# Caulking gun for 310 ml cartridges

## Who needs it and why
Builders, fitters and householders seal joints with throw-away cartridges. They need a hand-powered caulking gun that lays an even bead, stops on demand and takes a new cartridge in seconds.

## Must fit
- Cartridge: 49 to 50 mm outside, 215.5 mm long, 46 mm bore, 14.7 mm nozzle thread
- Nozzle fitted, with a base up to 20 mm across
- Piston travel to empty it: 187 mm

## Goals
- Changing a cartridge needs no tools and leaves no loose parts.
- Feed follows the hand, with no fixed steps.
- Pressure holds between squeezes.
- The thumb of the gripping hand can take the pressure off.

## Targets
- **Thrust:** at least 600 N on the piston from 150 N at the trigger's outer end
- **Strength:** a hard squeeze on a stiff cartridge reaches 1,000 N; nothing that carries it may take a lasting set
- **Speed:** a full cartridge in at most 20 full squeezes
- **Reach:** at most 80 mm from palm to fingers at the middle of the open trigger
- **Release:** at most 20 N from the thumb, with no load on the piston
- **Mass:** at most 450 g empty
- **Packed size:** at most 350 mm long and 180 mm high, with the gun closed up

## Use and surroundings
- Building sites, vans and sheds: damp, dust and smeared sealant
- Gloved or bare hands
- Owners seldom oil their tools

## Volume
- 300,000 a year

## Open
- Layout, materials, processes and suppliers

**Design reasoning**

## What the cartridge and the hand ask for

A 46 mm bore has 1,662 mm² of area, so 310 ml is 187 mm of travel. Twenty squeezes mean at least 9.4 mm each. Turning 150 N into 600 N needs 4:1 before friction, and sliding guides will take a good share, so I aim well above that.

The thrust runs in a loop: trigger, rod, piston, cartridge shoulder, front of the frame, then back along the barrel to the trigger's pivot. The barrel and its caps see up to 1,000 N. Friction in the guides adds to that at the drive, which I size for 1,300 N.

## A barrel that opens without opening

| Choice | Option | Result |
|---|---|---|
| Barrel | **Half shell, 0.6 mm** | About 85 g; cartridge drops in from above |
| | Full tube, 0.6 mm | About 170 g, and one end must open |
| | One 20 mm strip below | Needs 5 mm to stay under 355 MPa at 1,000 N: about 180 g |
| Feed | **Smooth rod, tilting plate** | Grips anywhere |
| | Toothed rod, 5 mm pitch | Steps of 8.3 ml |
| Rod | 6 mm | 1,130 MPa when holding 1,000 N: bends |
| | 7 mm | 710 MPa: saves about 30 g, but bends too |
| | **8 mm** | 480 MPa, against about 565 at yield |
| Drive arm | 9 mm | More thrust, but over 20 squeezes |
| | **12.5 mm** | 8:1, and 16 or 17 squeezes |

The half shell lies below the line of thrust, so its upper edges carry most: 1,000/48 + 1,000 × 17 × 16/2,840 = 117 MPa. Three ribs stiffen it round its curve. They stand 1.7 mm high at the bottom but only 0.3 mm at the edges, because a deep jog in the most loaded line would bend the thin sheet.

The shell has a 51.5 mm bore and sits inside a cap at each end, with 228 mm clear between the floors. A cartridge goes in tail first and tilted, so its diagonal must pass: √(215.5² + 50²) = 221 mm. The front cap's rim is therefore cut down from 11.5 to 6.5 mm deep above the shell, which leaves 223 mm. At full depth it would leave 218 mm and block the cartridge. The nozzle drops into a 25 mm slot.

## Gripping a smooth rod

A 4 mm drive plate hangs on the rod by an 8.2 mm hole. The trigger pushes it at least 22.5 mm below the rod's axis. It tilts 2.7°, and two edges of the hole bite. The bite holds itself if the push lies beyond thickness/(2 × friction): 4/(2 × 0.15) = 13 mm.

The trigger turns on a rivet 35 mm below the rod. Its tip is 100 mm from the pivot and its drive pin 12.5 mm, hence 8:1. A swing of 64° moves the pin 13.3 mm. Cocking the plate takes 1.4 mm, and 11.9 mm feeds the rod.

The drive spring presses the plate back with (38 − 26.4) × 1.39 = 16 N, and the plate opens the trigger, so no second return spring is needed. The handle's back leans 12°. A short sleeve between back and plate gives the plate a square stop, so that it lets go of the rod.

## Holding pressure, and letting it go

The release lever is a second gripping plate, 3 mm thick, behind the handle. A tab holds its head 24 mm above the rod's axis, well beyond the 10 mm it needs to lock. A spring cocks it 4.3°. The rod slips forward through it but cannot go back.

The thumb pushes the lower end forward until the lever stands square against a second, identical sleeve. The spring then presses with 13 N, so the thumb needs about 13 × 24/42 = 7 N.

## Pieces and how they are made

At 300,000 a year every piece earns its own tools.

| Piece | Material | Process | What it asks of the shape |
|---|---|---|---|
| Cradle | S355, 0.6 mm | Blanked, pressed | Less than a half circle, shallow ribs |
| Front cap | S355, 1.6 mm | Drawn, then slot and rim cut | 8.4 mm lap for the welds |
| Rear cap | S355, 1.4 mm | Drawn, trimmed | 1.5 mm inside corner |
| Handle | S355, 1.2 mm | Pressed in two stages, pierced | One thickness, reliefs beside the tab |
| Trigger | S235, 1.2 mm | Progressive die | Holes clear of the bends |
| Pivot rivet, drive pin | C10C | Cold headed, set at assembly | Soft tails |
| Pin spacer | S355 tube | Cut, tumbled, case-hardened | Square ends |
| Two stop sleeves | S235 tube | Cut, tumbled | Square ends |
| Drive plate, release lever | C45, hardened | Stamped, reamed | Sharp hole edges |
| Rod | C45, bright drawn | Cut, bent, tip upset | Softer than the plates that grip it |
| Push disc | S235, 1.5 mm | Blanked, pressed | Shallow cone |
| Two springs | Spring steel | Coiled, baked | Room to stay clear of solid |

The frame and trigger are powder coated, with the rod's guide holes kept bare. The pivot rivet is painted, the drive plate blackened and the rest zinc plated. Strip, bar, wire and tube are bought as stock; no finished part is. For strip, S355 stands for a cold-rolled grade of about the same yield, HC340LA.

## Putting it together

1. Spot weld the handle to the rear cap, then the cradle into both caps. Coat the frame, and print the release mark on the handle.
2. Rivet the drive pin through trigger and spacer. Hang the trigger on its pivot rivet, and grease pivot and spacer.
3. Lower the inner sleeve, drive plate and drive spring into the open handle. Hook in the release lever, and add its spring with the outer sleeve inside. A comb keeps them in line.
4. Feed the oiled rod through from behind.
5. Put on the push disc, grip the rod behind it and upset the tip with a punch through the nozzle slot.

## Check against the brief

| Target | Verdict |
|---|---|
| Cartridge and nozzle | Met: 221 mm diagonal in 223 mm; 25 mm slot |
| 187 mm of travel | Met: 222 mm between stops |
| Cartridge change without tools | Met: nothing comes off |
| 600 N from 150 N | **Missed** when dry: of 1,200 N before friction, an estimated 920 N is left oiled, but only 400 to 500 N dry |
| 1,000 N, no lasting set | **Missed** at the lever's tab, and perhaps locally in the cradle; the push disc is to be tested |
| 20 squeezes | Met: 16 or 17 |
| 80 mm reach | Met: 68 mm at mid-trigger |
| 20 N release | Met: about 7 N |
| 450 g | **Missed:** about 530 g |
| 350 × 180 mm packed | Met: about 310 × 160 mm |
| No fixed steps | Met, after the first 7° of each squeeze |
| Holds pressure | To be tested; the rod's rock in its guides gives back an estimated 0.3 mm |
| Thumb takes the pressure off | **Missed** by the thumb alone: 200 N at 600 N held; with the fingers squeezing, to be tested gloved and bare |
| Damp, dust, sealant | Not shown: blackening rusts without oil, so the drive plate must get a finish that lasts dry; the grip on a smeared rod is to be tested |

The trade-offs, and what must change:

- **Held load.** If the lever holds the full 1,000 N, the tab's neck sets by an estimated 0.4 to 0.6 mm. A cartridge relaxes as the trigger opens, and I expect the lever to keep about 600 N. A 7 mm rod with the tab 27.6 mm above its axis would pass yield at about 565 × 33.7/27.6 = 690 N. So the rod is 8 mm and the tab sits at 24 mm, for 1,000 × 24/50.3 = 477 MPa, and the thrust itself adds 20 MPa. On an oiled rod, at a friction of 0.1, the lever needs 3/(2 × 0.1) = 15 mm to grip. The tab's neck must be stiffened, by how much is to be worked out. The model doesn't yet have the stiffer neck, nor the shallower ribs and the bushes named below, nor the drive plate's lasting finish, and all four hold up its release.
- **Rod while driving.** Early in a 1,000 N squeeze, the rod just ahead of the drive plate takes about 0.69 of the plate's moment: 1,300 × 24 × 0.69/50.3 = 428 MPa. At 7 mm it would be 640 MPa, past yield.
- **Frame.** The front cap should first yield at about 1,200 N, a thin margin. The cradle's skin may yield locally from about 650 N where the ribs run out, with an estimated set under 0.01 mm. The ribs must be shallower there, at some cost in stiffness; their height is to be worked out.
- **Mass.** The 8 mm rod alone is about 130 g, and a thinner one bends. The gun comes to about 530 g: will the buyer take that?
- **Oil.** An owner who never oils the rod loses thrust. Its guides must get dry-running bushes, two more pieces to buy, and the stop sleeves and release spring must widen to seat round the one in the handle's back. How such thin sheet holds the bushes is to be worked out. The dry thrust is then to be tested.
- **Reach at the tip.** The open tip is 108 mm from the palm, so a small hand starts further up. At 70 mm from the pivot, 150 N gives an estimated 630 N oiled.
- **Spacer.** The plate's 14 mm foot bears on it with √(1,300/14 × 115,000/(π × 3.5)) = 990 MPa. Soft S355 beds in to a narrow flat from about 1.7 × 355 = 600 MPa. So the spacer is case-hardened, as S355 has too little carbon to harden like the plate: a skin that yields at 1,000 MPa or more stands 1,700 MPa.
- **Release under pressure.** The thumb force rises with the held thrust, and is to be tested. At 600 N it comes to 600 × (24 − 10)/42 = 200 N, too much for a thumb. So the thumb must press while the fingers still squeeze: the drive plate then carries the thrust, the lever only its spring, and the rod backs off as the trigger opens. A mark printed on the handle's side, not in the model yet, is to show this.

design.py (build123d, millimetres) builds the pieces and their assembly, and ends with product, the parts list, where each made piece names the folder of its shop programs. Its other words: bodies: what moves as one, the first standing still; joins: how the copies of a body hold; joints: a tree, each at 0 in the pose drawn; after: joints that move first; holds_by: the pair that keeps a setting, or hand, or load; stops: copies that meet at the end of a range; followers: pushed along until they touch; springs: their two ends; order: each copy with the way it comes from, and how far; show: about six seconds of the product at work; stands: false if it is held, hung or bolted down; set: formed after fitting; carries: the load of its use; yearly: how many are made in a year; spec: the ratings, loads, sizes and flows of such a product; turn: leaves its place by turning.

FILE: design.py
"""Half-barrel caulking gun with a smooth rod and a friction drive, for 310 ml cartridges."""
from math import acos, asin, atan2, cos, degrees, hypot, radians, sin, tan

from build123d import *


# Places count from the rod's axis at the back of the rear cap: x rearward, z up.
AXIS_HEIGHT = 126

# Barrel: takes a 310 ml cartridge, 49 to 50 across and 215.5 long, with a nozzle thread of 14.7; it goes in tail first, tilted over the horns
BARREL_L, CAP_D, REAR_DEPTH, FRONT_DEPTH = 231, 55.5, 16, 11.5
REAR_T, FRONT_T, CAP_BEND = 1.4, 1.6, 1.5  # the caps' sheet and inside radius
NOZZLE_SLOT = 25
RIM_STEP = [(FRONT_DEPTH, -3, 0), (10, 6, 2), (6.5, 9, 3), (6.5, 22, 6), (4.5, 25.5, 0)]  # the front rim: depth, height, radius
LAP_SPOT_D, LAP_SPOT_COUNT, LAP_SPOT_ARC = 4, 3, 156  # the welds between the cradle and each cap
CRADLE_T = 0.6
CRADLE_R = CAP_D / 2 - REAR_T
CRADLE_L = BARREL_L - 2 * (FRONT_T + CAP_BEND)
CRADLE_EDGE = -1
RIB_COUNT, RIB_PITCH, RIB_W = 3, 80.5, 13
RIB_H, RIB_EDGE_H = 1.7, 0.3  # the ribs fade toward the cradle's edges

# Rod and push disc
ROD_D, ROD_L, ROD_CHAMFER = 8, 295, 1  # from the disc's hub to the corner of the hook; the chamfer leads the rod through plates and guides
HOOK_X, HOOK_L, HOOK_R, HOOK_ANGLE = 108.5, 33, 12.5, 80
GUIDE_HOLE = 8.2  # the rod slides in the frame
DISC_D, DISH_D = 36, 28  # enters the cartridge's 46 bore
DISC_T, DISC_HUB, DISC_DISH, DISC_BEND, DISC_HOLE = 1.5, 12, 3, 3, 8.1
UPSET_D, UPSET_H = 10.5, 1.5  # the rod's end is upset to a collar behind the disc and a head in its dish
DISC_X = HOOK_X - ROD_L

# Handle
HANDLE_W = 22
HANDLE_T = 1.2
BACK_X, BACK_LEAN = 40, 12
BACK_CORNERS = [(55, 2), (-140, 9.5)]  # outside radius at each height along the back
HANDLE_TOP = 20.9
FLANGE_R, FLANGE_BEND, FLANGE_H = 26.5, 2, 21
FLANGE_ROOT = HANDLE_T + FLANGE_BEND
SPOT_D, SPOT_DEPTH, SPOT_Y, SPOT_Z = 5, 0.2, 17, 10.5  # the electrodes' marks are pressed with the flanges
HANG_HOLE, HANG_Z = 3, -102.5  # the frame hangs by it while it is coated
TAB_Z, TAB_ROOT, TAB_END, TAB_W, TAB_BEND = 23.4, 31.8, 56.5, 22, 1.5
NECK_W, NECK_END, NECK_FLARE, RELIEF_R = 15, 37.8, 3, 1  # the tab is bent at a neck within the flat of the back, clear above the side walls
TAB_SIDE = [(NECK_W / 2, TAB_ROOT, 0), (NECK_W / 2, NECK_END, 0), (TAB_W / 2, NECK_END + NECK_FLARE, 0), (TAB_W / 2, TAB_END, 0)]  # y, x, radius
TAB_SLOT_W, TAB_SLOT_L = 3.8, 12.6
HANDLE_SIDE = [(FLANGE_ROOT, FLANGE_H, 0), (5.5, FLANGE_H, 10), (10.5, 21.6, 20), (TAB_ROOT, HANDLE_TOP, 2), (TAB_ROOT + 5, HANDLE_TOP + 5, 0), (70, HANDLE_TOP + 5, 0),
               (70, -AXIS_HEIGHT - 1, 0), (42, -117.5, 27), (16, -29.5, 1.5), (FLANGE_ROOT, -FLANGE_H - 0.5, 0)]  # x, z, radius

# Two like sleeves on the rod, one each side of the handle's back, stop the drive plate and the pressed lever square to the rod
SLEEVE_D, SLEEVE_WALL, SLEEVE_L = 9.5, 0.6, 7.4
SLEEVE_SEAT = SLEEVE_D / 2 * tan(radians(BACK_LEAN))  # the back leans, and meets each at its rim

# Drive plate: rests on the inner sleeve, with its foot on the drive pin's spacer; the handle's walls keep it upright
PLATE_T, PLATE_W, PLATE_END_W, PLATE_TOP, PLATE_FOOT, PLATE_HOLE = 4, 18.8, 14, 10, 27, 8.2
PLATE_X = BACK_X - HANDLE_T / cos(radians(BACK_LEAN)) - SLEEVE_SEAT - SLEEVE_L
PLATE_SIDE = [(PLATE_END_W / 2, -PLATE_FOOT, 2), (PLATE_END_W / 2, -12, 5), (PLATE_W / 2, -7, 5), (PLATE_W / 2, PLATE_TOP, 6)]

# Trigger: its own x runs from the pivot to the tip, and its own z from the web to the rear
PIVOT_X, PIVOT_Z = 27, -35
TRIGGER_L, TRIGGER_W, TRIGGER_LEAN, TRIGGER_WEB = 100, 18.6, 41, -14
TRIGGER_T, TRIGGER_BEND, WEB_START, TRIGGER_SWING = 1.2, 1.2, 3, 64.2
TRIGGER_TIP_W = 16.5  # it narrows from the drive pin to the tip, so that its cheeks meet the handle's round back without wedging
CHEEK_FOOT = TRIGGER_WEB + TRIGGER_T + TRIGGER_BEND
CHEEK_EDGE = [(TRIGGER_L, CHEEK_FOOT, 0), (96.5, -2, 10), (50, -2.5, 150), (0, 9.5, 15)]  # x, z, radius
PIN_ARM, NOSE_R = 12.5, 7.8  # the drive pin from the pivot, and the cheek round it
PIN_D, PIN_HOLE, PIN_HEAD_D = 5, 5.2, 6.4  # a soft rivet, flush in the cheeks, which it clamps against the spacer
SPACER_D, SPACER_WALL, SPACER_L = 7, 0.9, TRIGGER_W - 2 * TRIGGER_T
PIN_X = PLATE_X + SPACER_D / 2
PIN_ANGLE = degrees(asin((PIN_X - PIVOT_X) / PIN_ARM))  # behind the upright
PIN_Z = PIVOT_Z + PIN_ARM * cos(radians(PIN_ANGLE))
NOSE = Vector(-PIN_ARM, 0).rotate(Axis.Z, TRIGGER_LEAN - PIN_ANGLE)
CHEEK_SLOPE = (TRIGGER_W - TRIGGER_TIP_W) / 2 / (TRIGGER_L - NOSE.X)

# Pivot rivet: its shoulder keeps the far wall off the trigger
RIVET_HEAD_D, RIVET_HEAD_H, RIVET_RIM = 8.5, 2, 0.8
RIVET_D, PIVOT_HOLE, TAIL_D, TAIL_HOLE, TAIL_HEAD_D, TAIL_HEAD_H = 6, 6.4, 4.5, 4.8, 7, 1.5

# Release lever: heights count from its hole
LEVER_X, LEVER_T, LEVER_TOP, THUMB_ANGLE, THUMB_L = 53.22, 3, 31, 23, 19
LEVER_KNEE, LEVER_BEND = 6.5, 6
LEVER_W, LEVER_HEAD_W, THUMB_W, LEVER_HOLE = 22, 12, 12, 8.25
THUMB_R, THUMB_TAPER = 6, 17
LEVER_SIDE = [(LEVER_W / 2, 7, 10), (LEVER_HEAD_W / 2, 20, 10), (LEVER_HEAD_W / 2, LEVER_TOP, 1.5)]

# Springs: wire, outside diameter, active coils, free length
DRIVE_SPRING = (1.1, 12.5, 7, 38)
RELEASE_SPRING = (0.85, 12.5, 3, 19)


def bite(thickness, hole):
    """The angle at which a plate of this thickness grips the rod with the edges of its hole."""
    return degrees(acos(ROD_D / hypot(hole, thickness)) - atan2(thickness, hole))


LEVER_LEAN, PLATE_TILT = bite(LEVER_T, LEVER_HOLE), bite(PLATE_T, PLATE_HOLE)
BACK = Pos(BACK_X, 0, 0) * Rot(0, -BACK_LEAN, 0)
LEVER = Pos(LEVER_X, 0, 0) * Rot(0, -LEVER_LEAN, 0) * Pos(0, 0, LEVER_T / 2 * tan(radians(LEVER_LEAN)))  # on the lever's rear face
FULCRUM = Axis(LEVER.position, LEVER.z_axis.direction).intersect(Plane.XY.offset(TAB_Z + HANDLE_T / 2))
TAB_SLOT_X = FULCRUM.X + HANDLE_T / 2 * tan(radians(LEVER_LEAN)) - TAB_SLOT_W / 2
DRIVE_SPRING_L = PLATE_X - PLATE_T
SEAT_LEAN = (BACK_LEAN + LEVER_LEAN) / 2  # the release spring leans between its two seats
SEAT_GAP = LEVER_X - LEVER_T / cos(radians(LEVER_LEAN)) - BACK_X
RELEASE_SPRING_L = SEAT_GAP * cos(radians(SEAT_LEAN)) - RELEASE_SPRING[1] * tan(radians(BACK_LEAN - SEAT_LEAN))


def outline(corners):
    """A face through corners (x, y, radius)."""
    with BuildSketch(mode=Mode.PRIVATE) as face:
        Polygon(*[c[:2] for c in corners], align=None)
        for x, y, radius in corners:
            if radius:
                fillet(face.vertices().sort_by_distance((x, y, 0))[0], radius)
    return face.sketch


def symmetric(side):
    """A face through these corners and their mirror images across x = 0."""
    return outline(side + [(-x, y, radius) for x, y, radius in reversed(side)])


def cup(depth, wall, floor=0):
    """A solid cap that opens toward +x and takes the cradle in its wall; with no wall, the room above a floor."""
    with BuildPart(mode=Mode.PRIVATE) as body:
        with BuildSketch(Plane.YZ.offset(floor)):
            Circle(CRADLE_R + wall)
        extrude(amount=depth - floor)
        fillet(body.edges().sort_by(Axis.X)[0], CAP_BEND + wall)
    return body.part


def lap_spots(depth, wall):
    """The marks that the electrodes leave on a cap, in the middle of its lap with the cradle."""
    with BuildPart(mode=Mode.PRIVATE) as marks:
        with Locations(Plane(((depth + FRONT_T + CAP_BEND) / 2, 0, 0), x_dir=(0, 0, -1), z_dir=(1, 0, 0))):
            with PolarLocations(CRADLE_R + wall, LAP_SPOT_COUNT, -LAP_SPOT_ARC / 2, LAP_SPOT_ARC, endpoint=True):
                Cylinder(LAP_SPOT_D / 2, 2 * SPOT_DEPTH, rotation=(0, 90, 0))
    return marks.part


def make_rear_cap():
    with BuildPart() as cap:
        add(cup(REAR_DEPTH, REAR_T))
        add(cup(REAR_DEPTH, 0, REAR_T), mode=Mode.SUBTRACT)
        add(lap_spots(REAR_DEPTH, REAR_T), mode=Mode.SUBTRACT)
        with Locations(Plane.YZ):
            Hole(GUIDE_HOLE / 2)
    return cap.part


def make_front_cap():
    with BuildPart() as cap:
        add(cup(FRONT_DEPTH, FRONT_T))
        add(cup(FRONT_DEPTH, 0, FRONT_T), mode=Mode.SUBTRACT)
        add(lap_spots(FRONT_DEPTH, FRONT_T), mode=Mode.SUBTRACT)
        with BuildSketch(Plane.YZ):
            SlotCenterPoint((0, CAP_D), (0, 0), NOZZLE_SLOT)
        extrude(amount=FRONT_DEPTH, mode=Mode.SUBTRACT)
        with BuildSketch(Plane.XZ):
            add(outline([*RIM_STEP, (FRONT_DEPTH, CAP_D / 2, 0)]))
        extrude(amount=CAP_D, both=True, mode=Mode.SUBTRACT)
    return cap.part


def barrel(length, inset=0):
    """The solid half barrel with its ribs; inset by the sheet, it is the room inside."""
    radius = CRADLE_R - inset
    ribs = [(k - (RIB_COUNT - 1) / 2) * RIB_PITCH for k in range(RIB_COUNT)]
    ends = [-length / 2, *(x + way * RIB_W / 2 for x in ribs for way in (-1, 1)), length / 2]
    with BuildPart(mode=Mode.PRIVATE) as body:
        for start, end in zip(ends[::2], ends[1::2]):
            with BuildSketch(Plane.YZ.offset(start)):
                Circle(radius)
            extrude(amount=end - start)
        for x in ribs:
            for k in range(-4, 5):
                rise = cos(radians(k * 90 / 4)) ** 2
                with BuildSketch(Plane.YZ.offset(x + k * RIB_W / 8)), Locations((0, (RIB_EDGE_H - RIB_H) * rise)):
                    Circle(radius + RIB_EDGE_H * rise)
            loft()
        split(bisect_by=Plane.XY.offset(CRADLE_EDGE), keep=Keep.BOTTOM)
    return body.part


def make_cradle():
    with BuildPart() as cradle:
        add(barrel(CRADLE_L))
        add(barrel(CRADLE_L, CRADLE_T), mode=Mode.SUBTRACT)
    return cradle.part


def channel(inset=0):
    """The handle's solid U, rounder toward the tip and turned outward at the top for the tab; inset by the sheet, it is the room inside."""
    with BuildPart(mode=Mode.PRIVATE) as body:
        for height, radius in BACK_CORNERS:
            with BuildSketch(Plane(BACK * Pos(-inset, 0, height))) as section:
                Rectangle(2 * BACK_X, HANDLE_W - 2 * inset, align=(Align.MAX, Align.CENTER))
                fillet(section.vertices().group_by(Axis.X)[-1], radius - inset)
        loft(ruled=True)
        with BuildSketch(Plane.XY.offset(TAB_Z + inset)):
            Rectangle(4 * BACK_X, 4 * HANDLE_W)
        extrude(amount=BACK_X)
        fillet(body.faces().filter_by(Plane.XY).sort_by(Axis.Z)[0].inner_wires()[0].edges(), TAB_BEND + inset)
    return body.part


def flange():
    """One of the two flanges that are spot welded to the rear cap."""
    wall = HANDLE_W / 2
    with BuildPart(mode=Mode.PRIVATE) as part:
        with BuildSketch():
            add(outline([(0, FLANGE_R, 0), (0, wall - HANDLE_T, FLANGE_ROOT), (FLANGE_ROOT + 1, wall - HANDLE_T, 0),
                         (FLANGE_ROOT + 1, wall, 0), (HANDLE_T, wall, FLANGE_BEND), (HANDLE_T, FLANGE_R, 0)]))
        extrude(amount=FLANGE_H, both=True)
        with BuildSketch(Plane.YZ):
            Circle(FLANGE_R)
        extrude(amount=FLANGE_ROOT, mode=Mode.INTERSECT)
        with BuildSketch(Plane.YZ.offset(HANDLE_T)), Locations((SPOT_Y, SPOT_Z), (SPOT_Y, -SPOT_Z)):
            Circle(SPOT_D / 2)
        extrude(amount=-SPOT_DEPTH, mode=Mode.SUBTRACT)
    return part.part


def make_handle():
    with BuildPart() as handle:
        add(channel())
        add(channel(HANDLE_T), mode=Mode.SUBTRACT)
        with BuildSketch(Plane.XZ):
            add(outline(HANDLE_SIDE))
        extrude(amount=HANDLE_W, both=True, mode=Mode.INTERSECT)
        with BuildSketch(Plane.YZ.offset(TAB_ROOT)), GridLocations(NECK_W + HANDLE_W, 0, 2, 1), Locations((0, HANDLE_TOP)):
            RectangleRounded(HANDLE_W, HANDLE_W, RELIEF_R, align=(Align.CENTER, Align.MIN))
        extrude(amount=NECK_END - TAB_ROOT, mode=Mode.SUBTRACT)
        with BuildSketch(Plane.XY.offset(HANDLE_TOP + RELIEF_R)):
            Rectangle(4 * BACK_X, 4 * HANDLE_W)
            add(symmetric(TAB_SIDE), rotation=-90, mode=Mode.SUBTRACT)
            with Locations((TAB_SLOT_X, 0)):
                RectangleRounded(TAB_SLOT_W, TAB_SLOT_L, 0.6)
        extrude(amount=BACK_X, mode=Mode.SUBTRACT)
        add([flange(), flange().rotate(Axis.X, 180)])
        with BuildSketch(Plane.YZ):
            Circle(GUIDE_HOLE / 2)
            with Locations((0, HANG_Z)):
                Circle(HANG_HOLE / 2)
        extrude(amount=2 * BACK_X, mode=Mode.SUBTRACT)
        for hole, reach in ((PIVOT_HOLE, HANDLE_W), (TAIL_HOLE, -HANDLE_W)):
            with BuildSketch(Plane.XZ), Locations((PIVOT_X, PIVOT_Z)):
                Circle(hole / 2)
            extrude(amount=reach, mode=Mode.SUBTRACT)
    return handle.part


def on_nose(corner, side):
    """Where a straight edge from this corner of the cheek touches the round nose."""
    reach = Vector(corner[:2]) - NOSE
    point = NOSE + reach.normalized().rotate(Axis.Z, side * degrees(acos(NOSE_R / reach.length))) * NOSE_R
    return point.X, point.Y, 0


def cheek():
    """The trigger from the side. Its nose is round about the drive pin, and meets the handle's back when open."""
    front = (WEB_START, CHEEK_FOOT, 0)
    with BuildSketch(mode=Mode.PRIVATE) as side:
        add(outline([front, (WEB_START, TRIGGER_WEB, 0), (TRIGGER_L, TRIGGER_WEB, 0), *CHEEK_EDGE, on_nose(CHEEK_EDGE[-1], 1), on_nose(front, -1)]))
        with Locations(NOSE):
            Circle(NOSE_R)
    return side.sketch


def trough(inset=0):
    """The trigger's solid U, narrower toward the tip; inset by the sheet, it is the room inside."""
    side = [(TRIGGER_W / 2 - inset - CHEEK_SLOPE * (x - NOSE.X), x, 0) for x in (-TRIGGER_L, 2 * TRIGGER_L)]
    with BuildPart(mode=Mode.PRIVATE) as body:
        with BuildSketch(Plane.XY.offset(TRIGGER_WEB + inset)):
            add(symmetric(side), rotation=-90)
        extrude(amount=TRIGGER_L)
        fillet(body.edges().group_by(Axis.Z)[0].sort_by(SortBy.LENGTH)[-2:], TRIGGER_BEND + TRIGGER_T - inset)
    return body.part


def make_trigger():
    with BuildPart() as trigger:
        add(trough())
        add(trough(TRIGGER_T), mode=Mode.SUBTRACT)
        with BuildSketch(Plane.XZ):
            add(cheek())
            Circle(PIVOT_HOLE / 2, mode=Mode.SUBTRACT)
        extrude(amount=TRIGGER_W, both=True, mode=Mode.INTERSECT)
        with Locations(*[Plane((NOSE.X, way * TRIGGER_W / 2, NOSE.Y), z_dir=(CHEEK_SLOPE, way, 0)) for way in (1, -1)]):
            CounterSinkHole(PIN_HOLE / 2, PIN_HEAD_D / 2, TRIGGER_T, 90)
    return trigger.part


def make_pivot_rivet(tail=None):
    """As set; with the length of its tail, as headed."""
    shoulder = HANDLE_T - HANDLE_W
    with BuildPart() as rivet:
        with BuildSketch(Plane.XZ):
            with BuildLine():
                Polyline((0, RIVET_HEAD_H), (0, shoulder), (RIVET_D / 2, shoulder), (RIVET_D / 2, 0), (RIVET_HEAD_D / 2, 0), (RIVET_HEAD_D / 2, RIVET_RIM))
                TangentArc((0, RIVET_HEAD_H), (RIVET_HEAD_D / 2, RIVET_RIM), tangent=(1, 0))
            make_face()
        revolve(axis=Axis.Z)
        with BuildSketch(Plane.XY.offset(shoulder)):
            Circle(TAIL_D / 2)
        extrude(amount=-(tail or HANDLE_T))
        if not tail:
            with BuildSketch(Plane.XY.offset(-HANDLE_W)):
                Circle(TAIL_HEAD_D / 2)
            extrude(amount=-TAIL_HEAD_H)
            fillet(rivet.edges().sort_by(Axis.Z)[0], TAIL_HEAD_H / 2)
    return rivet.part


def make_drive_pin(tail=0):
    """As set, with a countersunk head at each end; with the length by which its tail stands out, as headed."""
    shank, head, end = PIN_D / 2, PIN_HEAD_D / 2, TRIGGER_W / 2
    neck = end - (head - shank)
    far = [(shank, -end - tail), (0, -end - tail)] if tail else [(shank, -neck), (head, -end), (0, -end)]
    with BuildPart() as pin:
        with BuildSketch(Plane.XZ):
            Polygon((0, end), (head, end), (shank, neck), *far, align=None)
        revolve(axis=Axis.Z)
    return pin.part


def make_drive_plate():
    with BuildPart() as plate:
        with BuildSketch():
            add(symmetric(PLATE_SIDE))
            Circle(PLATE_HOLE / 2, mode=Mode.SUBTRACT)
        extrude(amount=PLATE_T)
    return plate.part


def lever_outline(length):
    """The flat lever, from its head to the round thumb end at this length under the hole."""
    return symmetric([(THUMB_W / 2, -length, THUMB_R), (LEVER_W / 2, THUMB_TAPER - length, 10), *LEVER_SIDE])


def make_release_lever():
    """Its rear face lies on x = 0, and the thumb end is bent back."""
    knee = Axis((LEVER_BEND, 0, -LEVER_KNEE), (0, -1, 0))
    with BuildPart() as lever:
        with BuildSketch(Plane.YZ):
            add(lever_outline(LEVER_KNEE + THUMB_L))
            Circle(LEVER_HOLE / 2, mode=Mode.SUBTRACT)
        extrude(amount=-LEVER_T)
        thumb = lever.part.split(Plane.XY.offset(-LEVER_KNEE), keep=Keep.BOTTOM)
        split(bisect_by=Plane.XY.offset(-LEVER_KNEE))
        revolve(lever.faces().sort_by(Axis.Z)[0], axis=knee, revolution_arc=THUMB_ANGLE)
        add(thumb.rotate(knee, THUMB_ANGLE))
    return lever.part


def make_rod(tip=None):
    """As set, with the disc's hub against x = 0; with the length of its plain tip ahead of that, as bent."""
    hook = Vector(HOOK_L, 0).rotate(Axis.Z, HOOK_ANGLE)
    start = -(tip or DISC_T)
    with BuildPart() as rod:
        with BuildLine(Plane.XZ):
            FilletPolyline((start, 0), (ROD_L, 0), (ROD_L + hook.X, hook.Y), radius=HOOK_R)
        with BuildSketch(Plane.YZ.offset(start)):
            Circle(ROD_D / 2)
        sweep()
        ends = rod.faces().filter_by(GeomType.PLANE).sort_by(Axis.Z)
        chamfer(ends.edges() if tip else ends[-1].edges(), ROD_CHAMFER)
        if not tip:
            for x, way in ((0, 1), (-DISC_T, -1)):
                with BuildSketch(Plane.YZ.offset(x)):
                    Circle(UPSET_D / 2)
                extrude(amount=way * UPSET_H)
            fillet(rod.edges().sort_by(Axis.X)[0], UPSET_H / 2)
    return rod.part


def dish(diameter, lift=0):
    """The solid under the disc's front face, or lifted by the sheet, under its rear face."""
    shift = lift * tan(atan2(2 * DISC_DISH, DISH_D - DISC_HUB) / 2)
    with BuildPart(mode=Mode.PRIVATE) as body:
        with BuildSketch(Plane.XZ):
            add(outline([(0, -DISC_D, 0), (diameter / 2, -DISC_D, 0), (diameter / 2, lift, 0), (DISH_D / 2 + shift, lift, DISC_BEND + DISC_T - lift),
                         (DISC_HUB / 2 + shift, DISC_DISH + lift, DISC_BEND + lift), (0, DISC_DISH + lift, 0)]))
        revolve(axis=Axis.Z)
    return body.part


def make_push_disc():
    """The rim lies on z = 0 and pushes the piston; the hub is dished rearward."""
    with BuildPart() as disc:
        add(dish(DISC_D, DISC_T))
        add(dish(DISC_D), mode=Mode.SUBTRACT)
        Hole(DISC_HOLE / 2)
    return disc.part


def tube(wall, outer, length):
    with BuildPart() as body:
        with BuildSketch():
            Circle(outer / 2)
            Circle(outer / 2 - wall, mode=Mode.SUBTRACT)
        extrude(amount=length)
    return body.part


def make_pin_spacer():
    return tube(SPACER_WALL, SPACER_D, SPACER_L)


def make_stop_sleeve():
    return tube(SLEEVE_WALL, SLEEVE_D, SLEEVE_L)


def make_drive_spring():
    return tube(*DRIVE_SPRING[:2], DRIVE_SPRING_L)

def make_release_spring():
    return tube(*RELEASE_SPRING[:2], RELEASE_SPRING_L)


GUN = Pos(0, 0, AXIS_HEIGHT)
REARWARD = Rot(0, 90, 0)
ACROSS = Rot(90, 0, 0)
SEAT = Pos(BACK_X + SEAT_GAP / 2, 0, 0) * Rot(0, 90 - SEAT_LEAN, 0) * Pos(0, 0, -RELEASE_SPRING_L / 2)

if __name__ == "__main__":
    assembly = Compound(children=[
        GUN * make_handle(),  # Handle-1
        GUN * Rot(0, 0, 180) * make_rear_cap(),  # Rear cap-1
        GUN * Pos(-BARREL_L / 2, 0, 0) * make_cradle(),  # Cradle-1
        GUN * Pos(-BARREL_L, 0, 0) * make_front_cap(),  # Front cap-1
        GUN * Pos(PIVOT_X, 0, PIVOT_Z) * Rot(0, 90 + TRIGGER_LEAN, 0) * make_trigger(),  # Trigger-1
        GUN * Pos(PIVOT_X, -HANDLE_W / 2, PIVOT_Z) * ACROSS * make_pivot_rivet(),  # Pivot rivet-1
        GUN * Pos(PIN_X, 0, PIN_Z) * ACROSS * make_drive_pin(),  # Drive pin-1
        GUN * Pos(PIN_X, SPACER_L / 2, PIN_Z) * ACROSS * make_pin_spacer(),  # Pin spacer-1
        GUN * Plane.YZ.offset(DRIVE_SPRING_L).location * make_drive_plate(),  # Drive plate-1
        GUN * REARWARD * make_drive_spring(),  # Drive spring-1
        *[GUN * Pos(x, 0, 0) * REARWARD * make_stop_sleeve() for x in (PLATE_X, BACK_X + SLEEVE_SEAT)],  # Stop sleeve
        GUN * LEVER * make_release_lever(),  # Release lever-1
        GUN * SEAT * make_release_spring(),  # Release spring-1
        GUN * Pos(DISC_X, 0, 0) * make_rod(),  # Rod-1
        GUN * Pos(DISC_X - DISC_DISH - DISC_T, 0, 0) * REARWARD * make_push_disc(),  # Push disc-1
    ])


def at(x, y, z):
    return [x, y, z + AXIS_HEIGHT]


ROD_HOME = BARREL_L - FRONT_T + DISC_X - DISC_DISH - DISC_T  # forward, until the disc meets the front cap
ROD_BACK = DISC_X + UPSET_H + REAR_T  # back, until the rod's collar meets the rear cap
STROKE = PIN_ARM * (sin(radians(PIN_ANGLE)) - sin(radians(PIN_ANGLE - TRIGGER_SWING)))
LOST = (SLEEVE_D / 2 - PIN_Z) * tan(radians(PLATE_TILT))  # of the stroke, before the plate bites
TAKE_UP = PIN_ANGLE - degrees(asin(sin(radians(PIN_ANGLE)) - LOST / PIN_ARM))  # the trigger's swing until then
ADVANCE = STROKE - LOST  # of the rod, which the cocked plate takes along at each squeeze
BLUE, ZINC = "#14a5ec paint", "zinc steel"

product = {
    "name": "Caulking gun",
    "yearly": 300000,
    "pieces": {
        "Handle": {"folder": "handle", "material": "structural steel S355", "finish": BLUE},
        "Rear cap": {"folder": "rear_cap", "material": "structural steel S355", "finish": BLUE},
        "Cradle": {"folder": "cradle", "material": "structural steel S355", "finish": BLUE},  # its trimmed edges are brushed before coating
        "Front cap": {"folder": "front_cap", "material": "structural steel S355", "finish": BLUE},
        "Trigger": {"folder": "trigger", "material": "mild steel S235", "finish": BLUE},
        "Pivot rivet": {"folder": "pivot_rivet", "material": "cold-heading steel C10C", "finish": BLUE, "set": True},
        "Drive pin": {"folder": "drive_pin", "material": "cold-heading steel C10C", "finish": ZINC, "set": True},
        "Pin spacer": {"folder": "pin_spacer", "material": "structural steel S355", "finish": ZINC},  # case-hardened before plating
        "Drive plate": {"folder": "drive_plate", "material": "steel C45", "finish": "blackened steel"},
        "Stop sleeve": {"folder": "stop_sleeve", "material": "mild steel S235", "finish": ZINC},
        "Drive spring": {"folder": "drive_spring", "material": "spring steel", "finish": ZINC},
        "Release lever": {"folder": "release_lever", "material": "steel C45", "finish": ZINC},
        "Release spring": {"folder": "release_spring", "material": "spring steel", "finish": ZINC},
        "Rod": {"folder": "rod", "material": "steel C45", "finish": ZINC, "set": True},  # bright bar, as drawn
        "Push disc": {"folder": "push_disc", "material": "mild steel S235", "finish": ZINC},
    },
    "bodies": {
        "frame": ["Handle-1", "Rear cap-1", "Cradle-1", "Front cap-1", "Pivot rivet-1", "Stop sleeve-1", "Stop sleeve-2"],
        "trigger": ["Trigger-1", "Drive pin-1", "Pin spacer-1"],
        "plate": ["Drive plate-1"],
        "lever": ["Release lever-1"],
        "plunger": ["Rod-1", "Push disc-1"],
    },
    "joins": [
        ["Handle-1", "Rear cap-1", "weld"],  # spot welds, two on each flange
        ["Cradle-1", "Rear cap-1", "weld"],  # spot welds through the lap
        ["Front cap-1", "Cradle-1", "weld"],  # spot welds through the lap
        ["Pivot rivet-1", "Handle-1", "stake"],
        ["Drive pin-1", "Trigger-1", "stake"],
        ["Rod-1", "Push disc-1", "stake"],
    ],
    "joints": [
        # The hand closes the trigger; the drive spring opens it again through plate and pin
        {"name": "squeeze", "type": "hinge", "on": "frame", "moves": "trigger", "at": at(PIVOT_X, 0, PIVOT_Z), "axis": [0, -1, 0], "range": [0, TRIGGER_SWING], "holds_by": "hand"},
        {"name": "feed", "type": "turn-slide", "on": "frame", "moves": "plate", "at": at(PLATE_X - PLATE_T / 2, 0, 0), "axis": [-1, 0, 0], "about": [0, 1, 0],
         "range": {"slide": [0, STROKE], "turn": [0, PLATE_TILT]}, "after": {"squeeze": TAKE_UP}},
        # The lever has no pin: it rocks on the rear edge of the tab's slot, until the outer sleeve stops it square
        {"name": "release", "type": "hinge", "on": "frame", "moves": "lever", "at": at(*FULCRUM), "axis": [0, 1, 0], "range": [0, LEVER_LEAN]},
        # The spring cocks the lever on the rod. Only going back needs the release: the rod slips forward and turns without it
        {"name": "plunge", "type": "turn-slide", "on": "frame", "moves": "plunger", "at": at(0, 0, 0), "axis": [-1, 0, 0], "range": {"slide": [ROD_BACK, ROD_HOME]},
         "after": {"release": LEVER_LEAN}, "holds_by": ["Release lever-1", "Rod-1"]},
    ],
    "stops": [
        {"joint": "squeeze", "at": 0, "between": ["Trigger-1", "Handle-1"]},
        {"joint": "squeeze", "at": TRIGGER_SWING, "between": ["Trigger-1", "Handle-1"]},
        {"joint": "feed.slide", "at": 0, "between": ["Drive plate-1", "Stop sleeve-1"]},
        {"joint": "feed.turn", "at": PLATE_TILT, "between": ["Drive plate-1", "Rod-1"]},
        {"joint": "release", "at": 0, "between": ["Release lever-1", "Rod-1"]},
        {"joint": "release", "at": LEVER_LEAN, "between": ["Release lever-1", "Stop sleeve-2"]},
        {"joint": "plunge.slide", "at": ROD_BACK, "between": ["Rod-1", "Rear cap-1"]},
        {"joint": "plunge.slide", "at": ROD_HOME, "between": ["Push disc-1", "Front cap-1"]},
    ],
    "followers": [{"joint": "feed.slide", "between": ["Drive plate-1", "Pin spacer-1"], "toward": -1}],
    "springs": [
        {"copy": "Drive spring-1", "from": ["frame", at(0, 0, 0)], "to": ["plate", at(DRIVE_SPRING_L, 0, 0)]},
        {"copy": "Release spring-1", "from": ["frame", at(*SEAT.position)], "to": ["lever", at(*(SEAT * Pos(0, 0, RELEASE_SPRING_L)).position)]},
    ],
    "order": [
        {"put": ["Rear cap-1"]},
        {"put": ["Handle-1"], "from": [1, 0, 0], "travel": 30},
        {"put": ["Cradle-1"], "from": [-1, 0, 0], "travel": 30},
        {"put": ["Front cap-1"], "from": [-1, 0, 0], "travel": 20},  # the welded frame is then coated
        {"group": "trigger", "steps": [{"put": ["Trigger-1"]}, {"put": ["Pin spacer-1"], "from": [0, 0, 1], "travel": 20},
                                       {"put": ["Drive pin-1"], "from": [0, -1, 0], "travel": 25}]},
        {"put": ["@trigger"], "from": [-1, 0, -1], "travel": 60},
        {"put": ["Pivot rivet-1"], "from": [0, -1, 0], "travel": 35},  # pivot and spacer are greased
        {"put": ["Stop sleeve-1"], "path": [[-8, 0, 0], [0, 0, 40]]},  # a comb holds sleeves, plate, springs and lever in line until the rod is in
        {"put": ["Drive plate-1"], "from": [0, 0, 1], "travel": 60},
        {"put": ["Drive spring-1"], "from": [0, 0, 1], "travel": 40},
        {"put": ["Release lever-1"], "from": [sin(radians(LEVER_LEAN)), 0, -cos(radians(LEVER_LEAN))], "travel": 12},
        {"group": "release spring", "steps": [{"put": ["Release spring-1"]}, {"put": ["Stop sleeve-2"], "from": list(SEAT.z_axis.direction), "travel": 12}]},
        {"put": ["@release spring"], "from": [0, -1, 0], "travel": 25},
        {"put": ["Rod-1"], "from": [1, 0, 0], "travel": 260},  # oiled, for its guides
        {"put": ["Push disc-1"], "path": [[-12, 0, 0], [0, 0, 50]]},  # split jaws grip the rod behind it, and the punch comes through the nozzle slot
    ],
    "show": [
        *[step for stroke in (1, 2) for step in (
            {"move": {"squeeze": TAKE_UP, "feed.turn": PLATE_TILT}, "seconds": 0.3},
            {"move": {"squeeze": TRIGGER_SWING, "plunge.slide": stroke * ADVANCE}, "seconds": 0.9},
            {"move": {"squeeze": 0, "feed.turn": 0}, "seconds": 0.6})],
        {"move": {"release": LEVER_LEAN}, "seconds": 0.3},
        {"move": {"plunge.slide": ROD_BACK}, "seconds": 1.1},
        {"move": {"plunge.slide": 0}, "seconds": 0.9},
        {"move": {"release": 0}, "seconds": 0.3},
    ],
    "carries": [{"on": ["Front cap-1"], "newtons": 1000, "way": [-1, 0, 0]}],  # the cartridge's shoulder
    "stands": False,
    "spec": {
        "work": [{"drive": "squeeze", "by": "hand", "out": "feed.slide", "travel": 9, "newtons": 600}],
        "loads": [{"joint": "squeeze", "newtons": 150}],
        "size": [349, 56, 159],
        "grams": 530,
    },
}
